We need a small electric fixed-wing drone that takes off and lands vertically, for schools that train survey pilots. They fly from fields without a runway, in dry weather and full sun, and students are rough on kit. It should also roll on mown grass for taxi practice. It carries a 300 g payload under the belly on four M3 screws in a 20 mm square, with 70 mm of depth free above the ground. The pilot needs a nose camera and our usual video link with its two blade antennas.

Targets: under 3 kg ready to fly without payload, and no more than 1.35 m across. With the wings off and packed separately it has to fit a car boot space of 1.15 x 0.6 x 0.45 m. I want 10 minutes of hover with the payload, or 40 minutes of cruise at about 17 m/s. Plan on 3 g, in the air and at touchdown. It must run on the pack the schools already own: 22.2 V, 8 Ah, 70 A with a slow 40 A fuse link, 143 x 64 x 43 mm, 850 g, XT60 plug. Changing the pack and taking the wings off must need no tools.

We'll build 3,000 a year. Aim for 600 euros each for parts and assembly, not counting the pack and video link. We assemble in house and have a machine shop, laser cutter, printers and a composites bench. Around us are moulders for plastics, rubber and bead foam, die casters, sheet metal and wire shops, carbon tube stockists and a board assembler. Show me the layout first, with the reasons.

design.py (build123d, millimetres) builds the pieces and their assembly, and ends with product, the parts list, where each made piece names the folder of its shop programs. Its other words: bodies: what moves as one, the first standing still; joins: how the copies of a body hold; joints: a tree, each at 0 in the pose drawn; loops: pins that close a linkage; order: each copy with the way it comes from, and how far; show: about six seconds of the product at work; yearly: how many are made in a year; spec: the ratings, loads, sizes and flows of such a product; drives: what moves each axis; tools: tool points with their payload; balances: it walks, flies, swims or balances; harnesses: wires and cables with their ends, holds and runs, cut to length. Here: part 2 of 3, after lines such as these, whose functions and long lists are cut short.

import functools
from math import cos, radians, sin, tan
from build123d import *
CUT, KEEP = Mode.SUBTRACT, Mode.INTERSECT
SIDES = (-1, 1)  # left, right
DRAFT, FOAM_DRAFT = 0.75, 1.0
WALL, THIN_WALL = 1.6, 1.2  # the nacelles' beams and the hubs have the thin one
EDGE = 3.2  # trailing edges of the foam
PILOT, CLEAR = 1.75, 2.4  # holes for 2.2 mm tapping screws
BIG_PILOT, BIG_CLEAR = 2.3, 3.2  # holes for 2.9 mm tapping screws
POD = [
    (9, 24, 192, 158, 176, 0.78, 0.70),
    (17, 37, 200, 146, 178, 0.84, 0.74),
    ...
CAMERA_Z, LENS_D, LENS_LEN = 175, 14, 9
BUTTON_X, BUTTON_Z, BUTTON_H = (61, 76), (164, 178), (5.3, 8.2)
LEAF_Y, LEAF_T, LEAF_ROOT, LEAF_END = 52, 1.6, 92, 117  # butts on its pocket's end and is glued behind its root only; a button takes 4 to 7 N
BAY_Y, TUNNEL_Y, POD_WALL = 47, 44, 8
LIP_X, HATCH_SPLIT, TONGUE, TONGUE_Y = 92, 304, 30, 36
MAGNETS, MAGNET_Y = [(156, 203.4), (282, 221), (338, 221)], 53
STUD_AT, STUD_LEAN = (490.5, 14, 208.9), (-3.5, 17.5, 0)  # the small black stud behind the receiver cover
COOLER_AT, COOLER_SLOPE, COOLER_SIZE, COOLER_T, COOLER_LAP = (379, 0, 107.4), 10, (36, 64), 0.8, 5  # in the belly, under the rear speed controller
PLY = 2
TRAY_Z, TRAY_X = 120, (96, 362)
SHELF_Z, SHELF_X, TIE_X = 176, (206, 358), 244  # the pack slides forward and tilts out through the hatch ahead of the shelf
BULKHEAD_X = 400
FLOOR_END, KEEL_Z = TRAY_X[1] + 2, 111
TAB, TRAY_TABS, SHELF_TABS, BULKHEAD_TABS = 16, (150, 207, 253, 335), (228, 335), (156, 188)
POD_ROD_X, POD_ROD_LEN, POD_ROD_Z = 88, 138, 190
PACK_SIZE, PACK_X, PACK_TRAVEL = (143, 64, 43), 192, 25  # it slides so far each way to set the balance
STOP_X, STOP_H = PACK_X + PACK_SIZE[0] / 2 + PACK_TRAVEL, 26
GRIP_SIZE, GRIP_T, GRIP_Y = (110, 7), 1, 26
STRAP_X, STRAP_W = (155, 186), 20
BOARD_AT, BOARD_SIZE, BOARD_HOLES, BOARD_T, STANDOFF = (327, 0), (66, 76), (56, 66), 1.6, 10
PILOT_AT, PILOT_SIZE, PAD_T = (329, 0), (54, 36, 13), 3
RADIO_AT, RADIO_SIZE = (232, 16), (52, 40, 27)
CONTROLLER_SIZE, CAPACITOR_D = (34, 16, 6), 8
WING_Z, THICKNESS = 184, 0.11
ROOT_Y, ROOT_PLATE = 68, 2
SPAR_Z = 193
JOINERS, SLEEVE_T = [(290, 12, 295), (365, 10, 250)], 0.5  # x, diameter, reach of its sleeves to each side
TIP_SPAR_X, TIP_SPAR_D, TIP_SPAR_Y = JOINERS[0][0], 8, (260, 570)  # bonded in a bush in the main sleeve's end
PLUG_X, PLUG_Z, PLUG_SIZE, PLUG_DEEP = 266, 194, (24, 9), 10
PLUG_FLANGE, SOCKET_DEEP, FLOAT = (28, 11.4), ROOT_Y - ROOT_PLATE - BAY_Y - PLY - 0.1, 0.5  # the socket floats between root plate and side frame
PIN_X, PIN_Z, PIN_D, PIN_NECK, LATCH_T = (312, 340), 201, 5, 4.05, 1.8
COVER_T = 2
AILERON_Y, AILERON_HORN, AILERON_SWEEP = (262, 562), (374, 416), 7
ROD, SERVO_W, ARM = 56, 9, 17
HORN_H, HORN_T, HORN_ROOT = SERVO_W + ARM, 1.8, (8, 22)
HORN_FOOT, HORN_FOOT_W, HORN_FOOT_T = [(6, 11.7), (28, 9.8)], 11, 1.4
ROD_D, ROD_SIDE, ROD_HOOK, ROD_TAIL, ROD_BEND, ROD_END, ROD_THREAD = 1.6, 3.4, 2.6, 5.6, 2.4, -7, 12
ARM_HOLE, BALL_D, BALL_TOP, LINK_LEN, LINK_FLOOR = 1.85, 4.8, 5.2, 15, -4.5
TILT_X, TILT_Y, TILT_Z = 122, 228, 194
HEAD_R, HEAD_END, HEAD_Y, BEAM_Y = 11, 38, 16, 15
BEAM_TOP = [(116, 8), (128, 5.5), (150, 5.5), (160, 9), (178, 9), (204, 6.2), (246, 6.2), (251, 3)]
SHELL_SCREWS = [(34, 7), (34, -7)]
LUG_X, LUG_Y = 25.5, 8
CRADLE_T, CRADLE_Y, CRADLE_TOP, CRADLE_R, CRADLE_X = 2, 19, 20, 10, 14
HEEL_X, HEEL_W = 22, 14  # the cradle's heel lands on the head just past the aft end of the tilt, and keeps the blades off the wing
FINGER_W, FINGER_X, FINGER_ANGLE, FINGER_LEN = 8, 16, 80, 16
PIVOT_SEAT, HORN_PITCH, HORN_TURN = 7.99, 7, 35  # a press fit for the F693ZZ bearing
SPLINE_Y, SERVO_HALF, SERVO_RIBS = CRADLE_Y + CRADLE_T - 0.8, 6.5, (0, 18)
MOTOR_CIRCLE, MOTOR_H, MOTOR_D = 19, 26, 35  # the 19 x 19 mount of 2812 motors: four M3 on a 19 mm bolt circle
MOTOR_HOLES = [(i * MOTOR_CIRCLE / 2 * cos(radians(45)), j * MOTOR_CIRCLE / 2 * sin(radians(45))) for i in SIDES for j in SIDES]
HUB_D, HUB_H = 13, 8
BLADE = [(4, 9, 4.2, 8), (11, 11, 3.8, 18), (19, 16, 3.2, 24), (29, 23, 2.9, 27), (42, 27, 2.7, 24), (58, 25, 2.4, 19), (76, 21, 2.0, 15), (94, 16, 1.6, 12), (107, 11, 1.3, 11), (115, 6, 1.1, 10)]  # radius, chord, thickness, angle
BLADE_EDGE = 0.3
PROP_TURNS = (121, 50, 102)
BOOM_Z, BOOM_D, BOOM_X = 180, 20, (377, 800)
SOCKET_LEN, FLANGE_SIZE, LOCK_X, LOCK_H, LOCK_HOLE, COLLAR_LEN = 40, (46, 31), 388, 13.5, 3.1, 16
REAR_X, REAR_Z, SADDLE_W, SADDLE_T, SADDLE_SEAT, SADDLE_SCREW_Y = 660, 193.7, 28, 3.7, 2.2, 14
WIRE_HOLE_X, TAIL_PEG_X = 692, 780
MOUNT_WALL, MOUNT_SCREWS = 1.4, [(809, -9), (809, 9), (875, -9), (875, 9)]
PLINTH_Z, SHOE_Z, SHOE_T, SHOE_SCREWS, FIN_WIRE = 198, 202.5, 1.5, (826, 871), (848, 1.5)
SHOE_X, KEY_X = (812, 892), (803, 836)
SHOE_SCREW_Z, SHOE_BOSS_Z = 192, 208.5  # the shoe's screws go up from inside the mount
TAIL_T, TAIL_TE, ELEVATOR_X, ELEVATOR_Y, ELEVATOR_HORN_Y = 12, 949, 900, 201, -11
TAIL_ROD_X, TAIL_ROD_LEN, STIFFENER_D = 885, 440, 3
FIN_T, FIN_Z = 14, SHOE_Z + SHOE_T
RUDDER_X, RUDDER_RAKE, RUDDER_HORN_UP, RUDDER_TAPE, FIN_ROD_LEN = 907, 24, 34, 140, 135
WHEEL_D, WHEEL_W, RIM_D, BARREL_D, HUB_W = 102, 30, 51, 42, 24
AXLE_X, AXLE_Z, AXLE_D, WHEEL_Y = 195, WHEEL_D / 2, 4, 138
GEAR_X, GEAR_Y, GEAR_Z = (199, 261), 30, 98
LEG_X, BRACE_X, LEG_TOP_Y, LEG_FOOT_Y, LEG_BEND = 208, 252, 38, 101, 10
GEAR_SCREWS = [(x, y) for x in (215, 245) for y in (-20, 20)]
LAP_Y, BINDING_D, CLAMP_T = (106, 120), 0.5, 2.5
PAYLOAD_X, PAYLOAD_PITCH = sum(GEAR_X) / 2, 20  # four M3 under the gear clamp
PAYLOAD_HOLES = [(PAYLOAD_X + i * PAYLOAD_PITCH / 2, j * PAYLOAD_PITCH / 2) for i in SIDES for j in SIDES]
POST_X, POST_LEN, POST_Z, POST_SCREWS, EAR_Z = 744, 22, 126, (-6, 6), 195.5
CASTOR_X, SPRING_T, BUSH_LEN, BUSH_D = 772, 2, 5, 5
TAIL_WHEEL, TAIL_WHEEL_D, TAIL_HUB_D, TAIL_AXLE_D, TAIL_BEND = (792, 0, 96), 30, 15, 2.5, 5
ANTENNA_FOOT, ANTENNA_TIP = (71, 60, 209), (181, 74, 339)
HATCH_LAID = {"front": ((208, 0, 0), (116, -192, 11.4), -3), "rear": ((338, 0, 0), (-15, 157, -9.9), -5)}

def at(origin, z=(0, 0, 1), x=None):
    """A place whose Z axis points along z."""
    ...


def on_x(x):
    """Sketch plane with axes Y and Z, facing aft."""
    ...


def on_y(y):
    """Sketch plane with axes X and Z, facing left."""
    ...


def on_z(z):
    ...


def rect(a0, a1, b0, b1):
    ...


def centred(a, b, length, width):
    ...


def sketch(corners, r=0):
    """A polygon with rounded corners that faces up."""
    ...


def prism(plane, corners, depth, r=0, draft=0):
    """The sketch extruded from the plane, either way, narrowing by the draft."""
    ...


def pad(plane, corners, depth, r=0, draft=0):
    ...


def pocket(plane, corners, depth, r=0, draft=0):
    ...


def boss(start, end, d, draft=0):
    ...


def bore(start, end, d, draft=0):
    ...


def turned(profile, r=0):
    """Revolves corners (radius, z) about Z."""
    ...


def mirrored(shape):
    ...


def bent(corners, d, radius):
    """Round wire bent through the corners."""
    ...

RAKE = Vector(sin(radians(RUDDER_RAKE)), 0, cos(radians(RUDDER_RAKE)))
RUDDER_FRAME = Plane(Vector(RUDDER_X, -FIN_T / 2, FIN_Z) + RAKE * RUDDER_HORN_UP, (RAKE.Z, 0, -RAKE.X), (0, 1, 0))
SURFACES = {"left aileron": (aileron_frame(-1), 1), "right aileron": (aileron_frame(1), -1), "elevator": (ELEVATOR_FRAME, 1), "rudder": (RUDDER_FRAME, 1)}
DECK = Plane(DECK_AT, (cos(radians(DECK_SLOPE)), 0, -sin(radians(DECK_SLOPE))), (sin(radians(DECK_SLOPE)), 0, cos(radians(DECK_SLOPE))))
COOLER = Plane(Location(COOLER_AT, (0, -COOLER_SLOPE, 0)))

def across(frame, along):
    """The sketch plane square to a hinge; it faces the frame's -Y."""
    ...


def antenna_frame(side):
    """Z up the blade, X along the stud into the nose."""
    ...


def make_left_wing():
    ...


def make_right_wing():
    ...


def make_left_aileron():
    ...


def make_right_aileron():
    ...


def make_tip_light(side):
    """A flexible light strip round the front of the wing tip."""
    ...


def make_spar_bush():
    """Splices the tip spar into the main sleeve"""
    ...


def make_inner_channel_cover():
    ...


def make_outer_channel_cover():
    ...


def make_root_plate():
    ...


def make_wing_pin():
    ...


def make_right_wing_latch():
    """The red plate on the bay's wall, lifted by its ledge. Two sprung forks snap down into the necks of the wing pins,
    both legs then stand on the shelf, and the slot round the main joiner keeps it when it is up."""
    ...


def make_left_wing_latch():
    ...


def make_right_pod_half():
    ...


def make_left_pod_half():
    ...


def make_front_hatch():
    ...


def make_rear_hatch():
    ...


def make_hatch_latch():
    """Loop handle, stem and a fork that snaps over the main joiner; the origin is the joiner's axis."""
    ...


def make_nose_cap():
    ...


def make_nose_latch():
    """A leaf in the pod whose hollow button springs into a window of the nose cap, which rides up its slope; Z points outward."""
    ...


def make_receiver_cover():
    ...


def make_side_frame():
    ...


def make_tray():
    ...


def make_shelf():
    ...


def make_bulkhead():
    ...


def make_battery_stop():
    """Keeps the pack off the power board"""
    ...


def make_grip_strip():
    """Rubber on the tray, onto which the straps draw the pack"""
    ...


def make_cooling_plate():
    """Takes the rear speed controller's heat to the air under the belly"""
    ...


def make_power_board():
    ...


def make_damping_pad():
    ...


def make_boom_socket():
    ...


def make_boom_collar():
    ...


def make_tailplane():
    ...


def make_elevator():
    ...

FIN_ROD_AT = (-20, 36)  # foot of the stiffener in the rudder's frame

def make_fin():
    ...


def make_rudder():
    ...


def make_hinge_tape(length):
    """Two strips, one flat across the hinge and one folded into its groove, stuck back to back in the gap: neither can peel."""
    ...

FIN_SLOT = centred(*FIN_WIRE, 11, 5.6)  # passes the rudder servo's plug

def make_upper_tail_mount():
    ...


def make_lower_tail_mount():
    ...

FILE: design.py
def make_fin_shoe():
    half = FIN_T / 2
    with BuildPart() as part:
        pad(on_z(SHOE_Z), rect(*SHOE_X, -half - 1.7, half + 1.7), 13, r=1, draft=DRAFT)
        pocket(on_x(800), [(-half - 0.02, FIN_Z), (half + 0.02, FIN_Z), (half + 0.2, FIN_Z + 14), (-half - 0.2, FIN_Z + 14)], 110)
        pocket(on_y(15), [(805, FIN_Z + 1), (814, FIN_Z + 1), (843, 212), (878, 213), (887, 215), (894, 205), (894, 220), (805, 220)], 30)
        for side, start in zip(SIDES, (853, 840)):  # the left rib leaves room to hook the elevator's pushrod
            pad(on_z(SHOE_Z), rect(start, 879, side * 4.4, side * 5.8), PLINTH_Z - SHOE_Z, draft=DRAFT)
        boss((SHOE_SCREWS[1], 0, SHOE_Z), (SHOE_SCREWS[1], 0, PLINTH_Z), 5.2, DRAFT)
        for x in SHOE_SCREWS:
            boss((x, 0, FIN_Z), (x, 0, SHOE_BOSS_Z), 5.2, DRAFT)
            bore((x, 0, PLINTH_Z), (x, 0, SHOE_BOSS_Z), PILOT)
        pocket(on_z(SHOE_Z), FIN_SLOT, SHOE_T, r=1)
    return part.part


def make_fin_key():
    """The red block under the fin's nose, which carries the front of the shoe."""
    with BuildPart() as part:
        pad(on_z(PLINTH_Z), [(KEY_X[0], -3), (SHOE_X[0], -7.5), (KEY_X[1], -6.5), (KEY_X[1], 6.5), (SHOE_X[0], 7.5), (KEY_X[0], 3)], SHOE_Z - PLINTH_Z, r=2, draft=3)
        for x0, x1 in ((812, 822), (830, 834)):
            pocket(on_z(PLINTH_Z), rect(x0, x1, -4.5, 4.5), 2.8, r=1, draft=3)
        bore((SHOE_SCREWS[0], 0, PLINTH_Z), (SHOE_SCREWS[0], 0, SHOE_Z), CLEAR)
    return part.part


def make_horn():
    u0, u1 = HORN_ROOT
    with BuildPart() as part:
        with BuildSketch():
            Polygon((u0, EDGE + 0.8), (u1, EDGE + 0.8), (u1, 13), (12, 20), (2, HORN_H + 2.2), (-2, HORN_H - 2.2), (u0, 14.5), align=None)
            with Locations((0, HORN_H)):
                Circle(3)
                Circle(1.05, mode=CUT)
            with Locations((12, 7.5), (18, 7.5)):
                Circle(1.2, mode=CUT)  # keys for the glue
        extrude(amount=HORN_T / 2, both=True)
        for way in SIDES:
            pad(Plane.XY, [*HORN_FOOT, *[(u, w + HORN_FOOT_T) for u, w in HORN_FOOT[::-1]]], way * HORN_FOOT_W / 2, draft=0.5)
    return part.part


# The Z is hooked into the servo arm first; the ball link is then screwed along the thread to set neutral, and once it is bolted on neither can turn
ROD_PATH = [(-ROD - ROD_TAIL, 0, -ROD_HOOK), (-ROD, 0, -ROD_HOOK), (-ROD, 0, ROD_SIDE), (ROD_END, 0, ROD_SIDE)]


def make_pushrod():
    return bent(ROD_PATH, ROD_D, ROD_BEND)


# ---------------------------------------------------------------- nacelles and rotors


def nacelle_head(wall=0):
    """Half of the nacelle's head: round about the tilt axis, square behind."""
    r = HEAD_R - wall
    outline = Wire([Edge.make_three_point_arc((0, r), (-r, 0), (0, -r)), *Wire.make_polygon([(0, -r), (HEAD_END - wall, -r), (HEAD_END - wall, r), (0, r)], close=False).edges()])
    return Plane.XZ.location * Solid.extrude_taper(Face(outline), (0, 0, HEAD_Y - wall), DRAFT)


def nacelle_body(wall=0):
    """The nacelle's half on the -Y side of its seam, or what lies a wall inside it."""
    beam = sketch([(HEAD_END - 3.5, -HEAD_R), (BEAM_TOP[-1][0], -HEAD_R), *BEAM_TOP[::-1], (HEAD_END - 3.5, BEAM_TOP[0][1])])
    thin = wall * THIN_WALL / WALL
    if wall:
        beam = Face(beam.outer_wire().offset_2d(-thin, Kind.INTERSECTION))
    beam = Solid.extrude_taper(beam, (0, 0, BEAM_Y - thin), DRAFT)
    beam = beam.chamfer(2.4 - 0.6 * thin, None, beam.faces().sort_by(Axis.Z)[-1].edges())
    return nacelle_head(wall).fuse(Plane.XZ.location * beam)


WELL_X, WELL_Y = (43, 119), 8.8  # open under the beam: the speed controller is cooled, plugged and changed here
LEAD_NOTCH = rect(HEAD_END - 2.5, HEAD_END + 1, -4.2, 4.2)


@functools.cache
def nacelle_shell():
    """Both spar sleeves pass through it, and take the rotor's thrust and its moment."""
    with BuildPart() as part:
        add(nacelle_body())
        add(nacelle_body(WALL), mode=CUT)
        with BuildSketch(on_y(-11)):
            for x, d, _ in JOINERS:
                with Locations((x - TILT_X, SPAR_Z - TILT_Z)):
                    Circle(d / 2 + SLEEVE_T + 0.05)
            with Locations(*[(x, -3) for x in (PLUG_X - TILT_X, 194, 220)]):
                RectangleRounded(16, 9, 3)
        extrude(amount=6, mode=CUT)
        for x, d, _ in JOINERS:
            for face, way in ((-BEAM_Y, 1), (THIN_WALL - BEAM_Y, -1)):  # lead-ins for the sleeves
                bore((x - TILT_X, face, SPAR_Z - TILT_Z), (x - TILT_X, face + way * 0.3, SPAR_Z - TILT_Z), d + 2 * SLEEVE_T + 0.6, 45)
        pocket(Plane.XZ, rect(*WELL_X, -13, -7), WELL_Y, draft=2)
    return part.part


def servo_ribs():
    """They grip the tilt servo's case from above and below, and take its torque and the rotor's thrust"""
    for x in SERVO_RIBS:
        for side in SIDES:
            pad(on_y(1 - HEAD_Y), rect(x - 0.7, x + 0.7, side * SERVO_HALF, side * (HEAD_R - 1)), -9, draft=0.5)


@functools.cache
def make_left_outer_nacelle():
    with BuildPart() as part:
        add(nacelle_shell())
        bore((0, -10, 0), (0, -20, 0), 10.1)  # seat for the servo's gear boss
        servo_ribs()
        boss((LUG_X, -LUG_Y, 0), (LUG_X, 1 - HEAD_Y, 0), 4.8, -DRAFT)
        bore((LUG_X, -LUG_Y, 0), (LUG_X, WALL - HEAD_Y, 0), PILOT)
        for x, z in SHELL_SCREWS:
            boss((x, 0, z), (x, 1 - HEAD_Y, z), 5.2, -DRAFT)
            bore((x, -HEAD_Y, z), (x, 0, z), CLEAR, -DRAFT)
    return part.part


@functools.cache
def make_right_inner_nacelle():
    with BuildPart() as part:
        add(nacelle_shell())
        split(bisect_by=on_x(HEAD_END + 0.2))
        for x, skin, way in ((45, BEAM_TOP[0][1], -1), (127, -HEAD_R, 1), (222, BEAM_TOP[-2][1], -1)):  # tongues that locate it in the outer shell
            add(prism(on_y(1 - BEAM_Y), rect(x - 4, x + 4, skin, skin + way * (THIN_WALL + 1.5)), 1 - BEAM_Y, draft=0.5) & nacelle_body(WALL / 2))
            pad(Plane.XZ, rect(x - 3.5, x + 3.5, skin + way * (THIN_WALL + 0.08), skin + way * (THIN_WALL + 1.3)), -2.5, draft=3)
    return part.part


def make_right_outer_nacelle():
    return mirrored(make_left_outer_nacelle())


def make_left_inner_nacelle():
    return mirrored(make_right_inner_nacelle())


def make_head_cover():
    """Carries the inner pivot, and unscrews to free the tilt servo; two tongues locate it in the outer shell"""
    with BuildPart() as part:
        add(nacelle_head())
        add(nacelle_head(WALL), mode=CUT)
        pocket(Plane.XZ, LEAD_NOTCH, 10, draft=2)
        boss((0, WALL + 2.4 - HEAD_Y, 0), (0, 1 - HEAD_Y, 0), 9)
        with BuildSketch(on_y(WALL - HEAD_Y)):
            RegularPolygon(2.75, 6, major_radius=False)  # trap for the pivot's M3 nut
        extrude(amount=-3, mode=CUT)
        bore((0, -10, 0), (0, -20, 0), 3.1)
        servo_ribs()
        for side in SIDES:
            pad(on_y(1.6 - HEAD_Y), rect(2, 14, side * 7.8, side * 10), 1.6 - HEAD_Y, draft=DRAFT)
            pad(Plane.XZ, rect(2.5, 13.5, side * 8.05, side * (HEAD_R - WALL - 0.08)), -2.5)
        for x, z in SHELL_SCREWS:
            boss((x, 0, z), (x, 1 - HEAD_Y, z), 5.2, -DRAFT)
            bore((x, 0, z), (x, -12, z), PILOT + 0.05, 0.5)
    return part.part


HORN_SCREWS = [(s * HORN_PITCH * sin(radians(HORN_TURN)), s * HORN_PITCH * cos(radians(HORN_TURN))) for s in SIDES]
CRADLE_FLAT = CRADLE_Y - CRADLE_T  # the arms' bends begin here
CRADLE_PLATE = [(CRADLE_R, CRADLE_FLAT), (CRADLE_X, 13), (HEEL_X, HEEL_W / 2), (HEEL_X, -HEEL_W / 2), (CRADLE_X, -13), (CRADLE_R, -CRADLE_FLAT), (-CRADLE_R, -CRADLE_FLAT), (-CRADLE_X, -13),
                (-CRADLE_X, -FINGER_W / 2), (-FINGER_X, -FINGER_W / 2), (-FINGER_X, FINGER_W / 2), (-CRADLE_X, FINGER_W / 2), (-CRADLE_X, 13), (-CRADLE_R, CRADLE_FLAT)]
FINGER_BEND = Axis((-FINGER_X, 0, CRADLE_TOP - 2 * CRADLE_T), (0, -1, 0))


def make_cradle():
    """A U of sheet that carries the motor, with a finger in front for its leads and a heel behind as its stop."""
    under, knee = CRADLE_TOP - CRADLE_T, CRADLE_TOP - 2 * CRADLE_T
    with BuildPart() as part:
        with BuildSketch(on_z(under)):
            add(sketch(CRADLE_PLATE))
            Circle(4, mode=CUT)
            with Locations(*MOTOR_HOLES):
                Circle(1.6, mode=CUT)
        extrude(amount=CRADLE_T)
        for side in SIDES:
            revolve(on_y(side * CRADLE_FLAT).location * sketch(rect(-CRADLE_R, CRADLE_R, under, CRADLE_TOP)), Axis((0, side * CRADLE_FLAT, knee), (-side, 0, 0)), 90)
            with BuildSketch(on_y(side * CRADLE_Y)):
                Circle(CRADLE_R)
                Rectangle(2 * CRADLE_R, knee, align=(Align.CENTER, Align.MIN))
                Circle(PIVOT_SEAT / 2, mode=CUT)
                with Locations(*HORN_SCREWS):
                    Circle(1.1, mode=CUT)
            extrude(amount=-side * CRADLE_T)
        root = on_x(-FINGER_X).location * sketch(rect(-FINGER_W / 2, FINGER_W / 2, under, CRADLE_TOP))
        revolve(root, FINGER_BEND, FINGER_ANGLE)
        extrude(root.rotate(FINGER_BEND, FINGER_ANGLE), -FINGER_LEN)
    return part.part


def make_motor_saddle():
    """Carries the rear motor; the origin is on the boom's axis."""
    top = REAR_Z - BOOM_Z
    with BuildPart() as part:
        with BuildSketch(on_z(top)):
            RectangleRounded(SADDLE_W, SADDLE_W, 4)
            SlotOverall(2 * SADDLE_SCREW_Y + 8, 9, rotation=90)
        extrude(amount=-SADDLE_T)
        pad(on_z(top - 1), centred(0, 0, 3.4, 2 * SADDLE_SCREW_Y), 1.5 - top, draft=DRAFT)
        for side in SIDES:
            boss((0, side * SADDLE_SCREW_Y, top - 1), (0, side * SADDLE_SCREW_Y, 0.5), 6.6, DRAFT)
            bore((0, side * SADDLE_SCREW_Y, 0), (0, side * SADDLE_SCREW_Y, top - 2), BIG_PILOT + 0.05, DRAFT)
            pad(on_z(top - 1), centred(side * 12.6, 0, 2.4, 11), 8.5 - top, draft=DRAFT)
        bore((-20, 0, 0), (20, 0, 0), BOOM_D - 0.1)
        boss((0, 0, 11), (0, 0, 8.5), 2.9)  # peg against turning
        for x, y in MOTOR_HOLES:  # the heads are sunk clear of the boom
            bore((x, y, top), (x, y, 0), 3.2)
            bore((x, y, top - SADDLE_SEAT), (x, y, 0), 6.2, -DRAFT)
    return part.part


def make_saddle_cap():
    with BuildPart() as part:
        Cylinder(BOOM_D / 2 + 2.2, 12, rotation=(0, 90, 0))
        add(prism(on_z(-0.5), centred(0, 0, 10, 40), -14, draft=DRAFT), mode=KEEP)
        pad(on_z(-0.5), centred(0, 0, 10, 2 * SADDLE_SCREW_Y + 9), -3, r=4, draft=DRAFT)
        bore((-20, 0, 0), (20, 0, 0), BOOM_D - 0.1)
        for side in SIDES:
            bore((0, side * SADDLE_SCREW_Y, 0), (0, side * SADDLE_SCREW_Y, -4), BIG_CLEAR)
            bore((0, side * SADDLE_SCREW_Y, -3.5), (0, side * SADDLE_SCREW_Y, -12), 5.8, -2)
    return part.part


# ---------------------------------------------------------------- landing gear


def make_gear_seat():
    """A tub let into the belly; its end walls run on as gussets under four arms, whose tenons sit in closed mortises of the side frames"""
    with BuildPart() as part:
        pad(on_z(TRAY_Z), rect(*GEAR_X, -GEAR_Y, GEAR_Y), GEAR_Z - TRAY_Z, r=1.5, draft=DRAFT)
        for end, way in zip(GEAR_X, (1, -1)):
            pad(on_z(TRAY_Z), rect(end, end + way * TAB, -BAY_Y - PLY, BAY_Y + PLY), 0.05 - PLY, draft=DRAFT)
            gusset = prism(on_x(end), [(-BAY_Y, TRAY_Z), (-BAY_Y, TRAY_Z - 4), (-GEAR_Y, KEEL_Z + 0.2), (GEAR_Y, KEEL_Z + 0.2), (BAY_Y, TRAY_Z - 4), (BAY_Y, TRAY_Z)], way * 3)
            add(gusset & prism(on_z(TRAY_Z), rect(end, end + way * 2, 0.1 - BAY_Y, BAY_Y - 0.1), KEEL_Z - TRAY_Z, draft=DRAFT))
        pocket(on_z(TRAY_Z), rect(GEAR_X[0] + WALL, GEAR_X[1] - WALL, THIN_WALL - GEAR_Y, GEAR_Y - THIN_WALL), GEAR_Z + 2 - TRAY_Z, r=1, draft=DRAFT)
        pocket(on_z(GEAR_Z), centred(sum(GEAR_X) / 2, 0, 36, 32), 2, r=5)
        for y in {y for _, y in GEAR_SCREWS}:
            pad(on_z(GEAR_Z + 1), rect(GEAR_X[0] + 1, GEAR_X[1] - 1, y - 0.7, y + 0.7), 7, draft=DRAFT)
        for x, y in GEAR_SCREWS:
            boss((x, y, GEAR_Z + 1), (x, y, GEAR_Z + 9), 6.2, DRAFT)
            bore((x, y, GEAR_Z + 9), (x, y, GEAR_Z), BIG_PILOT + 0.05, 0.5)
    return part.part


GEAR_CLAMP_Z = GEAR_Z - AXLE_D - CLAMP_T


def make_gear_clamp():
    """Squeezes both gear wires against the gear seat, and carries the payload on four inserts"""
    with BuildPart() as part:
        pad(on_z(GEAR_CLAMP_Z), rect(LEG_X - 5, BRACE_X + 5, 3 - GEAR_Y, GEAR_Y - 3), CLAMP_T, r=3)
        pocket(on_z(GEAR_CLAMP_Z), centred(PAYLOAD_X, 0, 11, 40), CLAMP_T, r=4)
        for x in (LEG_X, BRACE_X):
            for side in SIDES:
                pad(on_z(GEAR_CLAMP_Z + CLAMP_T), centred(x + side * (AXLE_D / 2 + 0.82), 0, 1.6, 2 * GEAR_Y - 10), AXLE_D - 1.2)
        for x, y in GEAR_SCREWS:
            boss((x, y, GEAR_CLAMP_Z), (x, y, GEAR_Z - 0.2), 7, DRAFT)
            bore((x, y, GEAR_CLAMP_Z), (x, y, GEAR_Z), BIG_CLEAR)
        for x, y in PAYLOAD_HOLES:
            boss((x, y, GEAR_CLAMP_Z), (x, y, GEAR_CLAMP_Z + 5), 7.4, DRAFT)
            bore((x, y, GEAR_CLAMP_Z), (x, y, GEAR_Z), 4)
    return part.part


def gear_path(top_x, end_y):
    right = [(top_x, LEG_TOP_Y, GEAR_Z - AXLE_D / 2), (AXLE_X + (AXLE_D if top_x == BRACE_X else 0), LEG_FOOT_Y, AXLE_Z)]
    right.append((right[-1][0], end_y, AXLE_Z))
    return [(x, -y, z) for x, y, z in right[::-1]] + right


LEG_PATH, BRACE_PATH = gear_path(LEG_X, WHEEL_Y + HUB_W / 2 + 7), gear_path(BRACE_X, LAP_Y[1])
CASTOR_PATH = [(CASTOR_X, 0, POST_Z + 5), (CASTOR_X, 0, 111), (TAIL_WHEEL[0], 19, TAIL_WHEEL[2]), (TAIL_WHEEL[0], -9, TAIL_WHEEL[2])]


def make_gear_leg():
    return bent(LEG_PATH, AXLE_D, LEG_BEND)


def make_gear_brace():
    return bent(BRACE_PATH, AXLE_D, LEG_BEND)


def make_hub_half():
    """Two of these, back to back, trap the tyre between their flanges."""
    face, barrel, hole = HUB_W / 2, BARREL_D / 2, AXLE_D / 2 + 0.1
    back = face - THIN_WALL
    with BuildPart() as part:
        turned([(hole, face), (RIM_D / 2 - 0.7, face), (RIM_D / 2, face - 0.7), (RIM_D / 2, back), (barrel, back), (barrel - 0.15, 0), (barrel - 1.2, 0), (barrel - 1.35, back), (hole + 1.6, back), (hole + 1.45, 0), (hole + 0.12, 0)])
    return part.part


def make_tyre():
    seat = HUB_W / 2 - THIN_WALL
    with BuildPart() as part:
        with BuildSketch(Plane.XZ) as section:
            Polygon(*rect(RIM_D / 2 + 0.2, WHEEL_D / 2, -WHEEL_W / 2, WHEEL_W / 2), align=None)
            fillet(section.vertices().group_by(Axis.X)[-1], 13)
            fillet(section.vertices().group_by(Axis.X)[0], 4)
            Polygon(*rect(BARREL_D / 2, RIM_D / 2 + 2, -seat, seat), align=None)
            with Locations(*[(WHEEL_D / 2 - 13 + 13.4 * cos(radians(a)), s * (2 + 13.4 * sin(radians(a)))) for a in (35, 50, 65) for s in SIDES]):
                Circle(0.9, mode=CUT)  # tread grooves
        revolve(axis=Axis.Z)
    return part.part


def post_moulding():
    """Slit ring with two ears, hollow post and foot; Z runs along the boom, Y up from its axis."""
    foot = POST_Z - BOOM_Z
    with BuildPart() as part:
        for way in SIDES:
            half = way * POST_LEN / 2
            boss((0, 0, 0), (0, 0, half), BOOM_D + 4.6, DRAFT)
            pad(Plane.XY, rect(-3.5, 3.5, 8, EAR_Z - BOOM_Z + 3), half, r=1, draft=DRAFT)
            pad(Plane.XY, rect(-4.5, 4.5, foot + 1, -8), half, draft=DRAFT)
            pad(Plane.XY, rect(-6, 6, foot, foot + 4.6), half + way * 3, r=1, draft=DRAFT)
            pocket(on_z(half), rect(-2.8, 2.8, foot + 4.6, -13), -half, r=1, draft=DRAFT)
            pocket(on_z(half), rect(-0.85, 0.85, 5, 22), -half, draft=DRAFT)
            bore((0, 0, half), (0, 0, 0), BOOM_D - 0.2, DRAFT)
    return part.part


def make_tail_wheel_post():
    with BuildPart() as part:
        add(post_moulding())
        Cylinder(BOOM_D / 2 - 0.025, 2 * POST_LEN, mode=CUT)
        for z in POST_SCREWS:
            bore((-5, EAR_Z - BOOM_Z, z), (5, EAR_Z - BOOM_Z, z), 2.2)
            bore((0, POST_Z - BOOM_Z - 1, z), (0, POST_Z - BOOM_Z + 6, z), PILOT)
    return part.part


def make_castor_arm():
    with BuildPart() as part:
        with BuildSketch():
            add(sketch(rect(-11, CASTOR_X - POST_X + 5, -5, 5), 4))
            with Locations(*[(x, 0) for x in POST_SCREWS]):
                Circle(CLEAR / 2, mode=CUT)
            with Locations((CASTOR_X - POST_X, 0)):
                Circle(BUSH_D / 2, mode=CUT)
        extrude(amount=SPRING_T)
    return part.part


BUSH_BORE = TAIL_AXLE_D + 0.1
BUSH_PROFILE = [(BUSH_BORE / 2, -BUSH_LEN), (3.5, -BUSH_LEN), (3.5, 0), (BUSH_D / 2 + 0.02, 0), (BUSH_D / 2 + 0.02, SPRING_T), (BUSH_D / 2 - 0.28, SPRING_T + 0.3), (BUSH_BORE / 2, SPRING_T + 0.3)]


def make_castor_bush():
    with BuildPart() as part:
        turned(BUSH_PROFILE)
    return part.part


def make_castor_leg():
    return bent(CASTOR_PATH, TAIL_AXLE_D, TAIL_BEND)


def make_tail_hub():
    rim, hole = TAIL_HUB_D / 2, TAIL_AXLE_D / 2 + 0.1
    half = [(hole, 5), (2.6, 5), (2.8, 1.2), (rim - 1.8, 1.2), (rim - 1.5, 4), (rim - 0.1, 4)]
    with BuildPart() as part:
        turned([*half, (rim, 0), *[(r, -z) for r, z in half[::-1]]])
    return part.part


def make_tail_tyre():
    with BuildPart() as part:
        with BuildSketch(Plane.XZ) as section:
            Polygon(*rect(TAIL_HUB_D / 2, TAIL_WHEEL_D / 2, -4.5, 4.5), align=None)
            fillet(section.vertices().group_by(Axis.X)[-1], 4)
        revolve(axis=Axis.Z)
    return part.part


# ---------------------------------------------------------------- bought parts


def make_tube(outside, inside, length):
    with BuildPart() as part:
        with BuildSketch():
            Circle(outside / 2)
            Circle(inside / 2, mode=CUT)
        extrude(amount=length)
    return part.part


def make_block(length, width, height, r=0):
    with BuildPart() as part:
        extrude(sketch(centred(0, 0, length, width), r), height)
    return part.part


def make_boom():
    with BuildPart() as part:
        boss((BOOM_X[0], 0, 0), (BOOM_X[1], 0, 0), BOOM_D - 0.1)
        bore((BOOM_X[0], 0, 0), (BOOM_X[1], 0, 0), BOOM_D - 2)
        with BuildSketch():
            with Locations((REAR_X, 0)):
                Circle(1.55)
            with Locations((WIRE_HOLE_X, 0)):
                SlotOverall(22, 8)
        extrude(amount=BOOM_D, mode=CUT)
        bore((TAIL_PEG_X, 0, 0), (TAIL_PEG_X, 0, -BOOM_D), 3.1)
        bore((LOCK_X, 0, BOOM_D), (LOCK_X, 0, -BOOM_D), LOCK_HOLE)
    return part.part


def make_screw(d, length, head, high):
    with BuildPart() as part:
        turned([(0, -length), (d / 2, -length), (d / 2, 0), (head / 2, 0), (head / 2, high / 2), (head / 3, high), (0, high)])
    return part.part


def make_nut(d, flats, high):
    with BuildPart() as part:
        with BuildSketch():
            RegularPolygon(flats / 2, 6, major_radius=False)
            Circle(d / 2, mode=CUT)
        extrude(amount=high)
    return part.part


def make_magnet():
    with BuildPart() as part:
        boss((0, 0, 0), (0, 0, 3), 6)
    return part.part


def blade_section(radius, chord, thick, angle):
    """Round-nosed aerofoil of a propeller that turns anticlockwise."""
    top, half = HUB_H - 1.3 - max(0.9, thick - 0.15 * radius), chord * cos(radians(angle)) / 2
    lead, run = Vector(radius, half, top), Vector(0, -2 * half, -chord * sin(radians(angle)))
    poles = [(1, BLADE_EDGE), (0.45, 1.5 * thick), (-0.1, 1.6 * thick), (-0.18, -0.4 * thick), (0.3, 0), (1, 0)]
    points = [lead + run * along + Vector(0, 0, up) for along, up in poles]
    return Wire([Edge.make_bezier(*points), Edge.make_line(points[-1], points[0])])


@functools.cache
def make_anticlockwise_propeller():
    with BuildPart() as part:
        boss((0, 0, 0), (0, 0, HUB_H), HUB_D)
        with PolarLocations(0, 2):
            add(Solid.make_loft([blade_section(*row) for row in BLADE]))
        bore((0, 0, 0), (0, 0, HUB_H), 5.04)  # on the M5 shaft
    return part.part


def make_clockwise_propeller():
    return mirrored(make_anticlockwise_propeller())


def make_motor_base():
    """Base with its four feet and the tube of the two shaft bearings."""
    with BuildPart() as part:
        with BuildSketch():
            Circle(12)
            for turn in (45, 135):
                SlotOverall(MOTOR_CIRCLE + 9, 7, rotation=turn)
            with Locations(*MOTOR_HOLES):
                Circle(1.5, mode=CUT)
        extrude(amount=4.5)
        boss((0, 0, 0), (0, 0, 21), 12)
        bore((0, 0, 0), (0, 0, 21), 5.06)
    return part.part


def make_motor_stator():
    """Twelve wound teeth."""
    with BuildPart() as part:
        with BuildSketch(on_z(6)):
            Circle(8)
            with PolarLocations(10.5, 12):
                RectangleRounded(7, 3.8, 1.2)
            Circle(6, mode=CUT)
        extrude(amount=15.5)
    return part.part


def make_motor_bell():
    """Magnet ring, spoked top and M5 shaft."""
    r = MOTOR_D / 2
    with BuildPart() as part:
        turned([(0, 0.5), (2.5, 0.5), (2.5, 21.05), (5, 21.05), (5, 22.5), (14.5, 22.5), (14.5, 5.5), (r, 5.5), (r, 22.5), (r - 1.5, 24), (7, 24.5), (7, MOTOR_H), (2.5, MOTOR_H), (2.5, MOTOR_H + 15), (0, MOTOR_H + 15)])
        with BuildSketch(on_z(22)):
            Circle(14.4)
            Circle(7.6, mode=CUT)
            with PolarLocations(11, 6):
                Rectangle(10, 2.2, mode=CUT)
        extrude(amount=4, mode=CUT)
    return part.part


def make_speed_controller():
    """It is bonded by its flat face. The input capacitor lies across the supply end, and takes the switching ripple"""
    length, width, height = CONTROLLER_SIZE
    x, z = (CAPACITOR_D - length) / 2, height + CAPACITOR_D / 2 - 0.5
    with BuildPart() as part:
        pad(Plane.XY, centred(0, 0, length, width), height, r=2)
        boss((x, -width / 2, z), (x, width / 2, z), CAPACITOR_D)
    return part.part


def make_tilt_servo():
    """Z is the output's axis, from the nacelle's seam."""
    shoulder = HEAD_Y - WALL
    with BuildPart() as part:
        pad(on_z(shoulder), rect(-SERVO_HALF, 22.5, -SERVO_HALF, SERVO_HALF), -25, r=2)
        pad(on_z(LUG_Y), rect(20, LUG_X + 3, -4, 4), -2, r=1)
        boss((0, 0, shoulder), (0, 0, HEAD_Y), 10)
        bore((LUG_X, 0, 0), (LUG_X, 0, LUG_Y), CLEAR)
        bore((0, 0, 8), (0, 0, HEAD_Y), 5.06)
    return part.part


def make_tilt_spline():
    with BuildPart() as part:
        turned([(0, 8.05), (2.5, 8.05), (2.5, SPLINE_Y), (1.25, SPLINE_Y), (1.25, 13), (0, 13)])
    return part.part


def make_disc_horn():
    """Its hub is the pilot for the cradle."""
    hub, face = PIVOT_SEAT / 2 - 0.02, CRADLE_Y + CRADLE_T
    with BuildPart() as part:
        turned([(2.5, HEAD_Y + 0.3), (9.5, HEAD_Y + 0.3), (9.5, CRADLE_Y), (hub, CRADLE_Y), (hub, face - 0.4), (hub - 0.4, face), (1.35, face), (1.35, SPLINE_Y), (2.5, SPLINE_Y)])
        for side in SIDES:
            bore((side * HORN_PITCH, 0, HEAD_Y), (side * HORN_PITCH, 0, CRADLE_Y), 2)
    return part.part


def make_pivot_outer_ring():
    with BuildPart() as part:
        turned([(2.33, 0.4), (3.4, 0.4), (3.4, 0), (4, 0), (4, 3.2), (4.75, 3.2), (4.75, 4), (3.4, 4), (3.4, 3.6), (2.33, 3.6)])
    return part.part


def make_surface_servo():
    """23 x 12 x 20 case; Z is the output's axis, from the arm's plane."""
    with BuildPart() as part:
        pad(on_z(-5), rect(-6, 17, -6, 6), -20, r=1)
        pad(on_z(-8.5), rect(-10.5, 21.5, -6, 6), -1.5, r=1)
        pad(on_z(-5), rect(-5.5, 9, -5.5, 5.5), 2.8, r=5)
        bore((0, 0, -10), (0, 0, 0), 4.06)
        for x in (-8.5, 19.5):
            bore((x, 0, -11), (x, 0, -8), 2)
    return part.part


def make_servo_arm():
    with BuildPart() as part:
        with BuildSketch():
            Polygon((0, -3), (ARM, -2.2), (ARM, 2.2), (0, 3), align=None)
            with Locations((ARM, 0)):
                Circle(2.2)
            with Locations((ARM, 0), (ARM - 3, 0), (ARM - 6, 0)):
                Circle(ARM_HOLE / 2, mode=CUT)
        extrude(amount=0.8, both=True)
        turned([(0, -9.95), (2, -9.95), (2, -2.1), (3.4, -2.1), (3.4, 1.2), (1.8, 1.2), (1.5, 2.4), (0, 2.4)])
    return part.part


def make_link_socket():
    """The nylon eye of a ball link; the origin is the middle of the horn's hole."""
    with BuildPart() as part:
        boss((0, 0, ROD_SIDE - 1.3), (0, 0, ROD_SIDE + 1.3), BALL_D + 2.2)
        boss((-3, 0, ROD_SIDE), (-LINK_LEN, 0, ROD_SIDE), 3.6)
        bore((LINK_FLOOR, 0, ROD_SIDE), (-LINK_LEN, 0, ROD_SIDE), ROD_D)
        with Locations((0, 0, ROD_SIDE)):
            Sphere(BALL_D / 2 + 0.03, mode=CUT)
    return part.part


def make_link_ball():
    with BuildPart() as part:
        with Locations((0, 0, ROD_SIDE)):
            Sphere(BALL_D / 2)
        split(bisect_by=on_z(BALL_TOP), keep=Keep.BOTTOM)
        boss((0, 0, HORN_T / 2), (0, 0, ROD_SIDE - 1.5), 4.6, 40)
        bore((0, 0, 0), (0, 0, BALL_TOP), 2.1)
    return part.part


def make_gear_binding():
    """Wire wound close round the lap of leg and brace, and filled with solder"""
    with BuildPart() as part:
        with BuildSketch():
            SlotCenterToCenter(AXLE_D, AXLE_D + 2 * BINDING_D)
            SlotCenterToCenter(AXLE_D, AXLE_D, mode=CUT)
        extrude(amount=LAP_Y[1] - LAP_Y[0])
    return part.part


def make_deck_stud():
    with BuildPart() as part:
        turned([(0, 0), (3, 0), (3, 2), (2, 4), (0, 4)])
    return part.part


POWER_CONTACTS = [(-8.5, 0), (8.5, 0)]
SIGNAL_CONTACTS = [(2.54 * (i - 2), 2.54 * (j - 0.5)) for j in range(2) for i in range(5)]

def make_root_connector(male):
    """Z runs from the mating face back to the solder cups."""
    with BuildPart() as part:
        pilot = 2 * FLOAT - 0.1 if male else 0
        pad(Plane.XY, centred(0, 0, PLUG_SIZE[0] + pilot, PLUG_SIZE[1] + pilot), PLUG_DEEP, r=1)
        pad(on_z(ROOT_PLATE), centred(0, 0, *PLUG_FLANGE), 1.5 if male else SOCKET_DEEP - ROOT_PLATE, r=1)
        play = 0 if male else 0.03
        with BuildSketch():
            with Locations(*POWER_CONTACTS):
                Circle(1.5 + play)
            with Locations(*SIGNAL_CONTACTS):
                Circle(0.45 + play)
        extrude(amount=-5 if male else 5.5, mode=Mode.ADD if male else CUT)
    return part.part


def make_battery():
    with BuildPart() as part:
        Box(*PACK_SIZE, align=(Align.CENTER, Align.CENTER, Align.MIN))
        fillet(part.edges(), 3)
    return part.part


def make_strap():
    half = PACK_SIZE[1] / 2
    with BuildPart() as part:
        with BuildSketch(Plane.YZ) as loop:
            Polygon(*rect(-half - 1, half + 1, -GRIP_T - PLY - 1, PACK_SIZE[2] + 1), align=None)
            Polygon(*rect(-half, half, -GRIP_T - PLY, PACK_SIZE[2]), align=None, mode=CUT)
            fillet(loop.vertices().group_by(Axis.Y)[-2], 3)
            fillet(loop.vertices().group_by(Axis.Y)[-1], 4)
        extrude(amount=STRAP_W / 2, both=True)
    return part.part


# Sockets in the autopilot's lid, no two alike: place from its middle, plug, and length, width and depth of the socket
PILOT_SOCKETS = {"left": ((-13, -12), "JST PA 10", (22.4, 5.7, 5)), "right": ((-12.5, 12), "JST PA 11", (24.4, 5.7, 5)), "radio": ((-18, 0), "JST GH 4", (6.6, 4.8, 5)),
                 "servo supply": ((13, -11), "JST VH 4", (16.2, 8.9, 7.5)), "supply": ((4, 0), "JST PH 5", (12.2, 4.8, 5)), "rear": ((-8, 0), "JST PH 3", (8.2, 4.8, 5)),
                 "tail": ((18.3, 0), "JST PH 6", (14.2, 4.8, 5)), "receiver": ((18, 12), "JST GH 6", (9.2, 4.8, 5))}


def make_autopilot():
    with BuildPart() as part:
        extrude(sketch(centred(0, 0, *PILOT_SIZE[:2]), 3), PILOT_SIZE[2] - 1)
        chamfer(part.edges().group_by(Axis.Z)[-1], 0.8)
        for (x, y), _, (length, width, _) in PILOT_SOCKETS.values():
            pad(on_z(PILOT_SIZE[2] - 1), centred(x, y, length + 1.4, width + 1.4), 1)
        for (x, y), _, (length, width, depth) in PILOT_SOCKETS.values():
            pocket(on_z(PILOT_SIZE[2]), centred(x, y, length, width), -depth)
    return part.part


def make_radio():
    """Control and video link, with a fan on its finned lid."""
    length, width, height = RADIO_SIZE
    with BuildPart() as part:
        extrude(sketch(centred(0, 0, length, width), 2), height - 7)
        pad(on_z(height - 7), centred(-8.5, 0, 34, 34), 7, r=3)
        with BuildSketch(on_z(height)):
            with Locations((-8.5, 0)):
                Circle(14)
                Circle(6.5, mode=CUT)
                with PolarLocations(10, 3):
                    Rectangle(10, 2, mode=CUT)
        extrude(amount=-5, mode=CUT)
        with BuildSketch(on_z(height - 7)):
            with Locations((18, 0)):
                with GridLocations(1, 4, 1, 9):
                    Rectangle(13, 1.4)
        extrude(amount=4)
    return part.part


def make_camera():
    with BuildPart() as part:
        pad(on_z(LENS_LEN), centred(0, 0, 19, 19), 16, r=2)
        turned([(0, 0), (4, 0.5), (5, 1.2), (5.5, 0.3), (LENS_D / 2, 0.3), (LENS_D / 2, LENS_LEN), (0, LENS_LEN)])
    return part.part


def make_antenna():
    length = (Vector(ANTENNA_TIP) - Vector(ANTENNA_FOOT)).length
    with BuildPart() as part:
        pad(on_z(36), centred(0, 0, 9, 16), length - 36, r=2.5, draft=0.4)
        chamfer(part.edges().group_by(Axis.Z)[-1], 1)
        turned([(0, -4), (2.5, -4), (4, -2.5), (4, 36), (0, 36)])
        boss((0, 0, 0), (15, 0, 0), 6.35)
    return part.part


def make_antenna_wrap():
    """Clear tape wound over the antenna's knuckle."""
    with BuildPart() as part:
        loft([on_z(z).location * sketch(centred(0, 0, a, b), 4) for z, a, b in ((7, 9, 13), (22, 12, 21), (36, 11, 19))])
        bore((0, 0, 0), (0, 0, 40), 8.04)
    return part.part


# ---------------------------------------------------------------- places

UP, DOWN, AFT, FORE, LEFT, RIGHT = (0, 0, 1), (0, 0, -1), (1, 0, 0), (-1, 0, 0), (0, -1, 0), (0, 1, 0)
TRAY_TOP, SHELF_TOP = TRAY_Z + PLY, SHELF_Z + PLY
BOARD_Z, PACK_Z = TRAY_TOP + STANDOFF, TRAY_TOP + GRIP_T
BOARD_POSTS = [(BOARD_AT[0] + i * BOARD_HOLES[0] / 2, BOARD_AT[1] + j * BOARD_HOLES[1] / 2) for i in SIDES for j in SIDES]
MOTORS = [(TILT_X, -TILT_Y, TILT_Z + CRADLE_TOP), (TILT_X, TILT_Y, TILT_Z + CRADLE_TOP), (REAR_X, 0, REAR_Z)]
CONTROLLER_X, CONTROLLER_Z = TILT_X + 97, TILT_Z + BEAM_TOP[0][1] - THIN_WALL - CONTROLLER_SIZE[2] - 0.1
SLEEVE_Y = ROOT_Y - ROOT_PLATE  # the sleeves are bonded through the root plates
REAR_CONTROLLER = Plane(COOLER.offset(COOLER_T).origin, RIGHT, COOLER.z_dir)
BEARING_Y = CRADLE_Y + CRADLE_T - 3.2  # inner face of the flanged bearing


def nacelle(side, x=0, out=0, z=0):
    """A point of a nacelle: aft of the tilt axis, outboard of the seam, above the axis."""
    return Vector(TILT_X + x, side * (TILT_Y + out), TILT_Z + z)


def outboard(side, x=0, out=0, z=0, way=1, toward=AFT):
    return at(nacelle(side, x, out, z), (0, side * way, 0), toward)


def rotor(k, height=0):
    return Location(Vector(MOTORS[k]) + (0, 0, height), (0, 0, PROP_TURNS[k]))


def linkage(name, u, w, upright=False):
    """A place in a surface's linkage; its Z axis points along the hinge, away from the servo's case."""
    frame, way = SURFACES[name]
    return at(frame.from_local_coords((u, 0, w)), frame.y_dir * -way, frame.z_dir if upright else frame.x_dir)


def taped(name, along):
    frame = SURFACES[name][0]
    return frame.location * Pos(0, along, 0)


def laid(hatch):
    middle, shift, turn = HATCH_LAID[hatch]
    return Location(Vector(middle) + shift, (0, 0, turn)) * Location(-Vector(middle))


AILERON_LEN = (AILERON_Y[1] - AILERON_Y[0]) / cos(radians(AILERON_SWEEP))
AILERON_MID = sum(AILERON_Y) / 2 - AILERON_HORN[1]

if __name__ == "__main__":
    here = Location()
    side_frame, root_plate, wing_pin, nose_latch = make_side_frame(), make_root_plate(), make_wing_pin(), make_nose_latch()
    inner_cover, outer_cover, horn, pushrod, cradle = make_inner_channel_cover(), make_outer_channel_cover(), make_horn(), make_pushrod(), make_cradle()
    hub_half, tyre, clockwise, head_cover = make_hub_half(), make_tyre(), make_clockwise_propeller(), make_head_cover()
    motor_base, motor_stator, motor_bell, controller = make_motor_base(), make_motor_stator(), make_motor_bell(), make_speed_controller()
    tilt_servo, tilt_spline, disc_horn, outer_ring = make_tilt_servo(), make_tilt_spline(), make_disc_horn(), make_pivot_outer_ring()
    servo, servo_arm, magnet, strap, antenna, antenna_wrap = make_surface_servo(), make_servo_arm(), make_magnet(), make_strap(), make_antenna(), make_antenna_wrap()
    root_plug, root_socket = make_root_connector(True), make_root_connector(False)
    (main_x, main_d, main_reach), (rear_x, rear_d, rear_reach) = JOINERS
    covers = [Pos(0, 0, WING_Z), at((0, 0, WING_Z + COVER_T), DOWN, AFT)]

    assembly = Compound(children=[
        here * make_left_pod_half(),  # Left pod half-1
        here * make_right_pod_half(),  # Right pod half-1
        here * make_nose_cap(),  # Nose cap-1
        *[at((0, s * LEAF_Y, sum(BUTTON_Z) / 2), (0, s, 0), AFT) * nose_latch for s in SIDES],  # Nose latch
        laid("front") * make_front_hatch(),  # Front hatch-1
        laid("front") * Pos(main_x, 0, SPAR_Z) * make_hatch_latch(),  # Hatch latch-1
        laid("rear") * make_rear_hatch(),  # Rear hatch-1
        *[Pos(x, s * MAGNET_Y, z - 3) * magnet for x, z in MAGNETS for s in SIDES],  # Rim magnet
        *[laid("front" if x < HATCH_SPLIT else "rear") * Pos(x, s * MAGNET_Y, z + 0.1) * magnet for x, z in MAGNETS for s in SIDES],  # Hatch magnet
        DECK.location * make_receiver_cover(),  # Receiver cover-1
        Location(STUD_AT, STUD_LEAN) * make_deck_stud(),  # Deck stud-1
        COOLER.location * make_cooling_plate(),  # Cooling plate-1
        *[on_y(y).location * side_frame for y in (-BAY_Y, BAY_Y + PLY)],  # Side frame
        *[at((POD_ROD_X, s * (BAY_Y + STIFFENER_D / 2), POD_ROD_Z), AFT, RIGHT) * make_block(STIFFENER_D, STIFFENER_D, POD_ROD_LEN) for s in SIDES],  # Pod stiffener
        Pos(0, 0, TRAY_Z) * make_tray(),  # Tray-1
        Pos(0, 0, SHELF_Z) * make_shelf(),  # Shelf-1
        on_x(BULKHEAD_X).location * make_bulkhead(),  # Bulkhead-1
        at((BULKHEAD_X, 0, BOOM_Z), AFT, RIGHT) * make_boom_socket(),  # Boom socket-1
        at((POD[-1][0] - 4, 0, BOOM_Z), FORE) * make_boom_collar(),  # Boom collar-1
        Pos(LOCK_X, 0, BOOM_Z + LOCK_H) * make_screw(3, 35, 5.5, 3),  # Boom lock screw-1
        at((LOCK_X, 0, BOOM_Z - LOCK_H), DOWN, AFT) * make_nut(3, 5.5, 4),  # Boom lock nut-1
        *[Pos(0, s * (ROOT_Y - 1.5 * ROOT_PLATE) - ROOT_PLATE / 2, 0) * root_plate for s in SIDES],  # Root plate
        *[at((PLUG_X, s * (ROOT_Y - ROOT_PLATE), PLUG_Z), (0, -s, 0), AFT) * root_socket for s in SIDES],  # Root socket
        at((main_x, 0.5 - TIP_SPAR_Y[0], SPAR_Z), RIGHT) * make_tube(main_d - 0.1, main_d - 2, 2 * TIP_SPAR_Y[0] - 1),  # Main joiner-1
        at((rear_x, -rear_reach, SPAR_Z), RIGHT) * make_tube(rear_d - 0.1, rear_d - 1, 2 * rear_reach),  # Rear joiner-1
        Pos(0, LATCH_T / 2 - BAY_Y, 0) * make_left_wing_latch(),  # Left wing latch-1
        Pos(0, BAY_Y - LATCH_T / 2, 0) * make_right_wing_latch(),  # Right wing latch-1
        Pos(PACK_X, 0, PACK_Z) * make_battery(),  # Battery-1
        *[Pos(x, 0, PACK_Z) * strap for x in STRAP_X],  # Battery strap
        *[Pos(PACK_X, s * GRIP_Y, TRAY_TOP) * make_grip_strip() for s in SIDES],  # Grip strip
        at((STOP_X, 0, TRAY_TOP + STOP_H / 2), AFT, RIGHT) * make_battery_stop(),  # Battery stop-1
        Pos(*BOARD_AT, BOARD_Z) * make_power_board(),  # Power board-1
        *[Pos(x, y, TRAY_TOP) * make_nut(3, 5.5, STANDOFF) for x, y in BOARD_POSTS],  # Standoff
        *[at((x, y, TRAY_Z), DOWN) * make_screw(3, 6, 5.7, 1.65) for x, y in BOARD_POSTS],  # Board screw
        *[Pos(x, y, BOARD_Z + BOARD_T) * make_screw(3, 6, 5.7, 1.65) for x, y in BOARD_POSTS],  # Board screw
        Pos(*PILOT_AT, SHELF_TOP) * make_damping_pad(),  # Damping pad-1
        Pos(*PILOT_AT, SHELF_TOP + PAD_T) * make_autopilot(),  # Autopilot-1
        Pos(*RADIO_AT, SHELF_TOP) * make_radio(),  # Radio-1
        DECK.location * Pos(0, 0, -8) * make_block(27, 27, 8, 2),  # Satellite receiver-1
        at((POD[0][0], 0, CAMERA_Z), AFT, RIGHT) * make_camera(),  # Camera-1
        *[antenna_frame(s).location * antenna for s in SIDES],  # Antenna
        *[antenna_frame(s).location * antenna_wrap for s in SIDES],  # Antenna tape
        here * make_left_wing(),  # Left wing-1
        here * make_right_wing(),  # Right wing-1
        here * make_tip_light(-1),  # Left tip light-1
        here * make_tip_light(1),  # Right tip light-1
        here * make_left_aileron(),  # Left aileron-1
        here * make_right_aileron(),  # Right aileron-1
        *[Pos(0, s * (ROOT_Y - ROOT_PLATE / 2) - ROOT_PLATE / 2, 0) * root_plate for s in SIDES],  # Root plate
        *[at((PLUG_X, s * (ROOT_Y - ROOT_PLATE), PLUG_Z), (0, s, 0), AFT) * root_plug for s in SIDES],  # Root plug
        *[at((x, s * ROOT_Y, PIN_Z), (0, -s, 0)) * wing_pin for s in SIDES for x in PIN_X],  # Wing pin
        *[at((main_x, s * SLEEVE_Y, SPAR_Z), (0, s, 0)) * make_tube(main_d + 2 * SLEEVE_T, main_d, main_reach - SLEEVE_Y) for s in SIDES],  # Main sleeve
        *[at((rear_x, s * SLEEVE_Y, SPAR_Z), (0, s, 0)) * make_tube(rear_d + 2 * SLEEVE_T, rear_d, rear_reach - SLEEVE_Y) for s in SIDES],  # Rear sleeve
        *[at((TIP_SPAR_X, s * TIP_SPAR_Y[0], SPAR_Z), (0, s, 0)) * make_tube(TIP_SPAR_D - 0.1, TIP_SPAR_D - 1, TIP_SPAR_Y[1] - TIP_SPAR_Y[0]) for s in SIDES],  # Tip spar
        *[at((TIP_SPAR_X, s * TIP_SPAR_Y[0], SPAR_Z), (0, s, 0)) * make_spar_bush() for s in SIDES],  # Spar bush
        *[place * inner_cover for place in covers],  # Inner channel cover
        *[place * outer_cover for place in covers],  # Outer channel cover
        *[taped(name, s * AILERON_MID) * make_hinge_tape(round(AILERON_LEN) - 8) for name, s in zip(SURFACES, SIDES)],  # Aileron tape
        taped("elevator", -ELEVATOR_HORN_Y) * make_hinge_tape(2 * ELEVATOR_Y - 6),  # Elevator tape-1
        taped("rudder", RUDDER_HORN_UP - 10 - RUDDER_TAPE / 2) * make_hinge_tape(RUDDER_TAPE),  # Rudder tape-1
        *[linkage(name, -ROD, SERVO_W) * servo for name in SURFACES],  # Surface servo
        *[linkage(name, -ROD, SERVO_W, upright=True) * servo_arm for name in SURFACES],  # Servo arm
        *[linkage(name, 0, HORN_H) * pushrod for name in SURFACES],  # Pushrod
        *[linkage(name, 0, HORN_H) * make_link_socket() for name in SURFACES],  # Link socket
        *[linkage(name, 0, HORN_H) * make_link_ball() for name in SURFACES],  # Link ball
        *[linkage(name, 0, HORN_H) * Pos(0, 0, BALL_TOP) * make_screw(2, 10, 4, 1.6) for name in SURFACES],  # Link screw
        *[linkage(name, 0, HORN_H) * at((0, 0, -HORN_T / 2), DOWN, AFT) * make_nut(2, 4, 2.2) for name in SURFACES],  # Link nut
        *[across(frame, 0).location * horn for frame, _ in SURFACES.values()],  # Horn
        Location(nacelle(-1)) * make_left_outer_nacelle(),  # Left outer nacelle-1
        Location(nacelle(-1)) * make_left_inner_nacelle(),  # Left inner nacelle-1
        Location(nacelle(1)) * make_right_outer_nacelle(),  # Right outer nacelle-1
        Location(nacelle(1)) * make_right_inner_nacelle(),  # Right inner nacelle-1
        *[at(nacelle(s), (0, 0, s), AFT) * head_cover for s in SIDES],  # Head cover
        *[outboard(s, x, HEAD_Y, z) * make_screw(2.2, 25, 4.2, 1.8) for s in SIDES for x, z in SHELL_SCREWS],  # Shell screw
        *[outboard(s) * tilt_servo for s in SIDES],  # Tilt servo
        *[outboard(s) * tilt_spline for s in SIDES],  # Tilt spline
        *[outboard(s, LUG_X, LUG_Y - 2, way=-1) * make_screw(2.2, 6.5, 4.2, 1.8) for s in SIDES],  # Lug screw
        *[outboard(s, toward=(HORN_SCREWS[1][0], 0, HORN_SCREWS[1][1])) * disc_horn for s in SIDES],  # Disc horn
        *[outboard(s, 0, CRADLE_Y + CRADLE_T) * make_screw(2.5, 6, 4.5, 2.5) for s in SIDES],  # Spline screw
        *[outboard(s, x, CRADLE_Y + CRADLE_T, z) * make_screw(2, 4, 4, 1.6) for s in SIDES for x, z in HORN_SCREWS],  # Disc screw
        *[Location(nacelle(s)) * cradle for s in SIDES],  # Cradle
        *[outboard(s, 0, -BEARING_Y, way=-1) * outer_ring for s in SIDES],  # Pivot outer ring
        *[outboard(s, 0, -BEARING_Y, way=-1) * make_tube(4.6, 3, 4) for s in SIDES],  # Pivot inner ring
        *[outboard(s, 0, -HEAD_Y, way=-1) * make_tube(4.5, 3.1, BEARING_Y - HEAD_Y) for s in SIDES],  # Pivot spacer
        *[outboard(s, 0, -BEARING_Y - 4, way=-1) * make_screw(3, 10, 5.7, 1.65) for s in SIDES],  # Pivot screw
        *[outboard(s, 0, WALL - HEAD_Y) * make_nut(3, 5.5, 2.4) for s in SIDES],  # Pivot nut
        *[Location(place) * motor_base for place in MOTORS],  # Motor base
        *[Location(place) * motor_stator for place in MOTORS],  # Motor stator
        *[rotor(k) * motor_bell for k in range(3)],  # Motor bell
        *[at(Vector(place) + (x, y, -CRADLE_T), DOWN) * make_screw(3, 6, 5.7, 1.65) for place in MOTORS[:2] for x, y in MOTOR_HOLES],  # Front motor screw
        *[at(Vector(MOTORS[2]) + (x, y, -SADDLE_SEAT), DOWN) * make_screw(3, 6, 5.7, 1.65) for x, y in MOTOR_HOLES],  # Rear motor screw
        *[rotor(k, MOTOR_H) * clockwise for k in (0, 2)],  # Clockwise propeller
        rotor(1, MOTOR_H) * make_anticlockwise_propeller(),  # Anticlockwise propeller-1
        *[rotor(k, MOTOR_H + HUB_H) * make_nut(5, 8, 6.2) for k in range(3)],  # Propeller nut
        *[at((CONTROLLER_X, s * TILT_Y, CONTROLLER_Z + CONTROLLER_SIZE[2]), DOWN, FORE) * controller for s in SIDES],  # Speed controller
        REAR_CONTROLLER.location * controller,  # Speed controller-3
        Pos(0, 0, BOOM_Z) * make_boom(),  # Boom-1
        Pos(REAR_X, 0, BOOM_Z) * make_motor_saddle(),  # Motor saddle-1
        Pos(REAR_X, 0, BOOM_Z) * make_saddle_cap(),  # Saddle cap-1
        *[at((REAR_X, s * SADDLE_SCREW_Y, BOOM_Z - 3.5), DOWN) * make_screw(2.9, 13, 5.5, 2.4) for s in SIDES],  # Saddle screw
        here * make_upper_tail_mount(),  # Upper tail mount-1
        here * make_lower_tail_mount(),  # Lower tail mount-1
        *[at((x, y, BOOM_Z - 2.5), DOWN) * make_screw(2.2, 9.5, 4.2, 1.8) for x, y in MOUNT_SCREWS],  # Mount screw
        here * make_tailplane(),  # Tailplane-1
        here * make_elevator(),  # Elevator-1
        at((TAIL_ROD_X, -TAIL_ROD_LEN / 2, BOOM_Z + (STIFFENER_D - TAIL_T) / 2), RIGHT, AFT) * make_block(STIFFENER_D, STIFFENER_D, TAIL_ROD_LEN),  # Tailplane stiffener-1
        here * make_fin_key(),  # Fin key-1
        here * make_fin_shoe(),  # Fin shoe-1
        *[at((x, 0, SHOE_SCREW_Z), DOWN) * make_screw(2.2, 16, 4.2, 1.8) for x in SHOE_SCREWS],  # Shoe screw
        here * make_fin(),  # Fin-1
        here * make_rudder(),  # Rudder-1
        at(RUDDER_FRAME.from_local_coords((*FIN_ROD_AT, FIN_T - STIFFENER_D / 2)), RAKE, RIGHT) * make_block(STIFFENER_D, STIFFENER_D, FIN_ROD_LEN),  # Fin stiffener-1
        here * make_gear_seat(),  # Gear seat-1
        here * make_gear_clamp(),  # Gear clamp-1
        *[at((x, y, GEAR_CLAMP_Z), DOWN) * make_screw(2.9, 16, 5.5, 2.4) for x, y in GEAR_SCREWS],  # Gear screw
        *[at((x, y, GEAR_CLAMP_Z), DOWN) * make_tube(4, 3, -4) for x, y in PAYLOAD_HOLES],  # Payload insert
        here * make_gear_leg(),  # Gear leg-1
        here * make_gear_brace(),  # Gear brace-1
        *[at((AXLE_X + AXLE_D / 2, s * LAP_Y[0], AXLE_Z), (0, s, 0), AFT) * make_gear_binding() for s in SIDES],  # Gear binding
        *[at((AXLE_X, s * WHEEL_Y, AXLE_Z), (0, s * way, 0)) * hub_half for s in SIDES for way in SIDES],  # Hub half
        *[at((AXLE_X, s * WHEEL_Y, AXLE_Z), RIGHT) * tyre for s in SIDES],  # Tyre
        *[at((AXLE_X, s * (WHEEL_Y + way * (HUB_W / 2 + 0.3)), AXLE_Z), (0, s * way, 0)) * make_tube(8, AXLE_D, 5) for s in SIDES for way in SIDES],  # Wheel collar
        at((POST_X, 0, BOOM_Z), AFT, RIGHT) * make_tail_wheel_post(),  # Tail wheel post-1
        *[at((POST_X + x, -3.45, EAR_Z), LEFT) * make_screw(2, 10, 3.8, 2) for x in POST_SCREWS],  # Post screw
        *[at((POST_X + x, 3.45, EAR_Z), RIGHT, AFT) * make_nut(2, 4, 1.6) for x in POST_SCREWS],  # Post nut
        Pos(POST_X, 0, POST_Z - SPRING_T) * make_castor_arm(),  # Castor arm-1
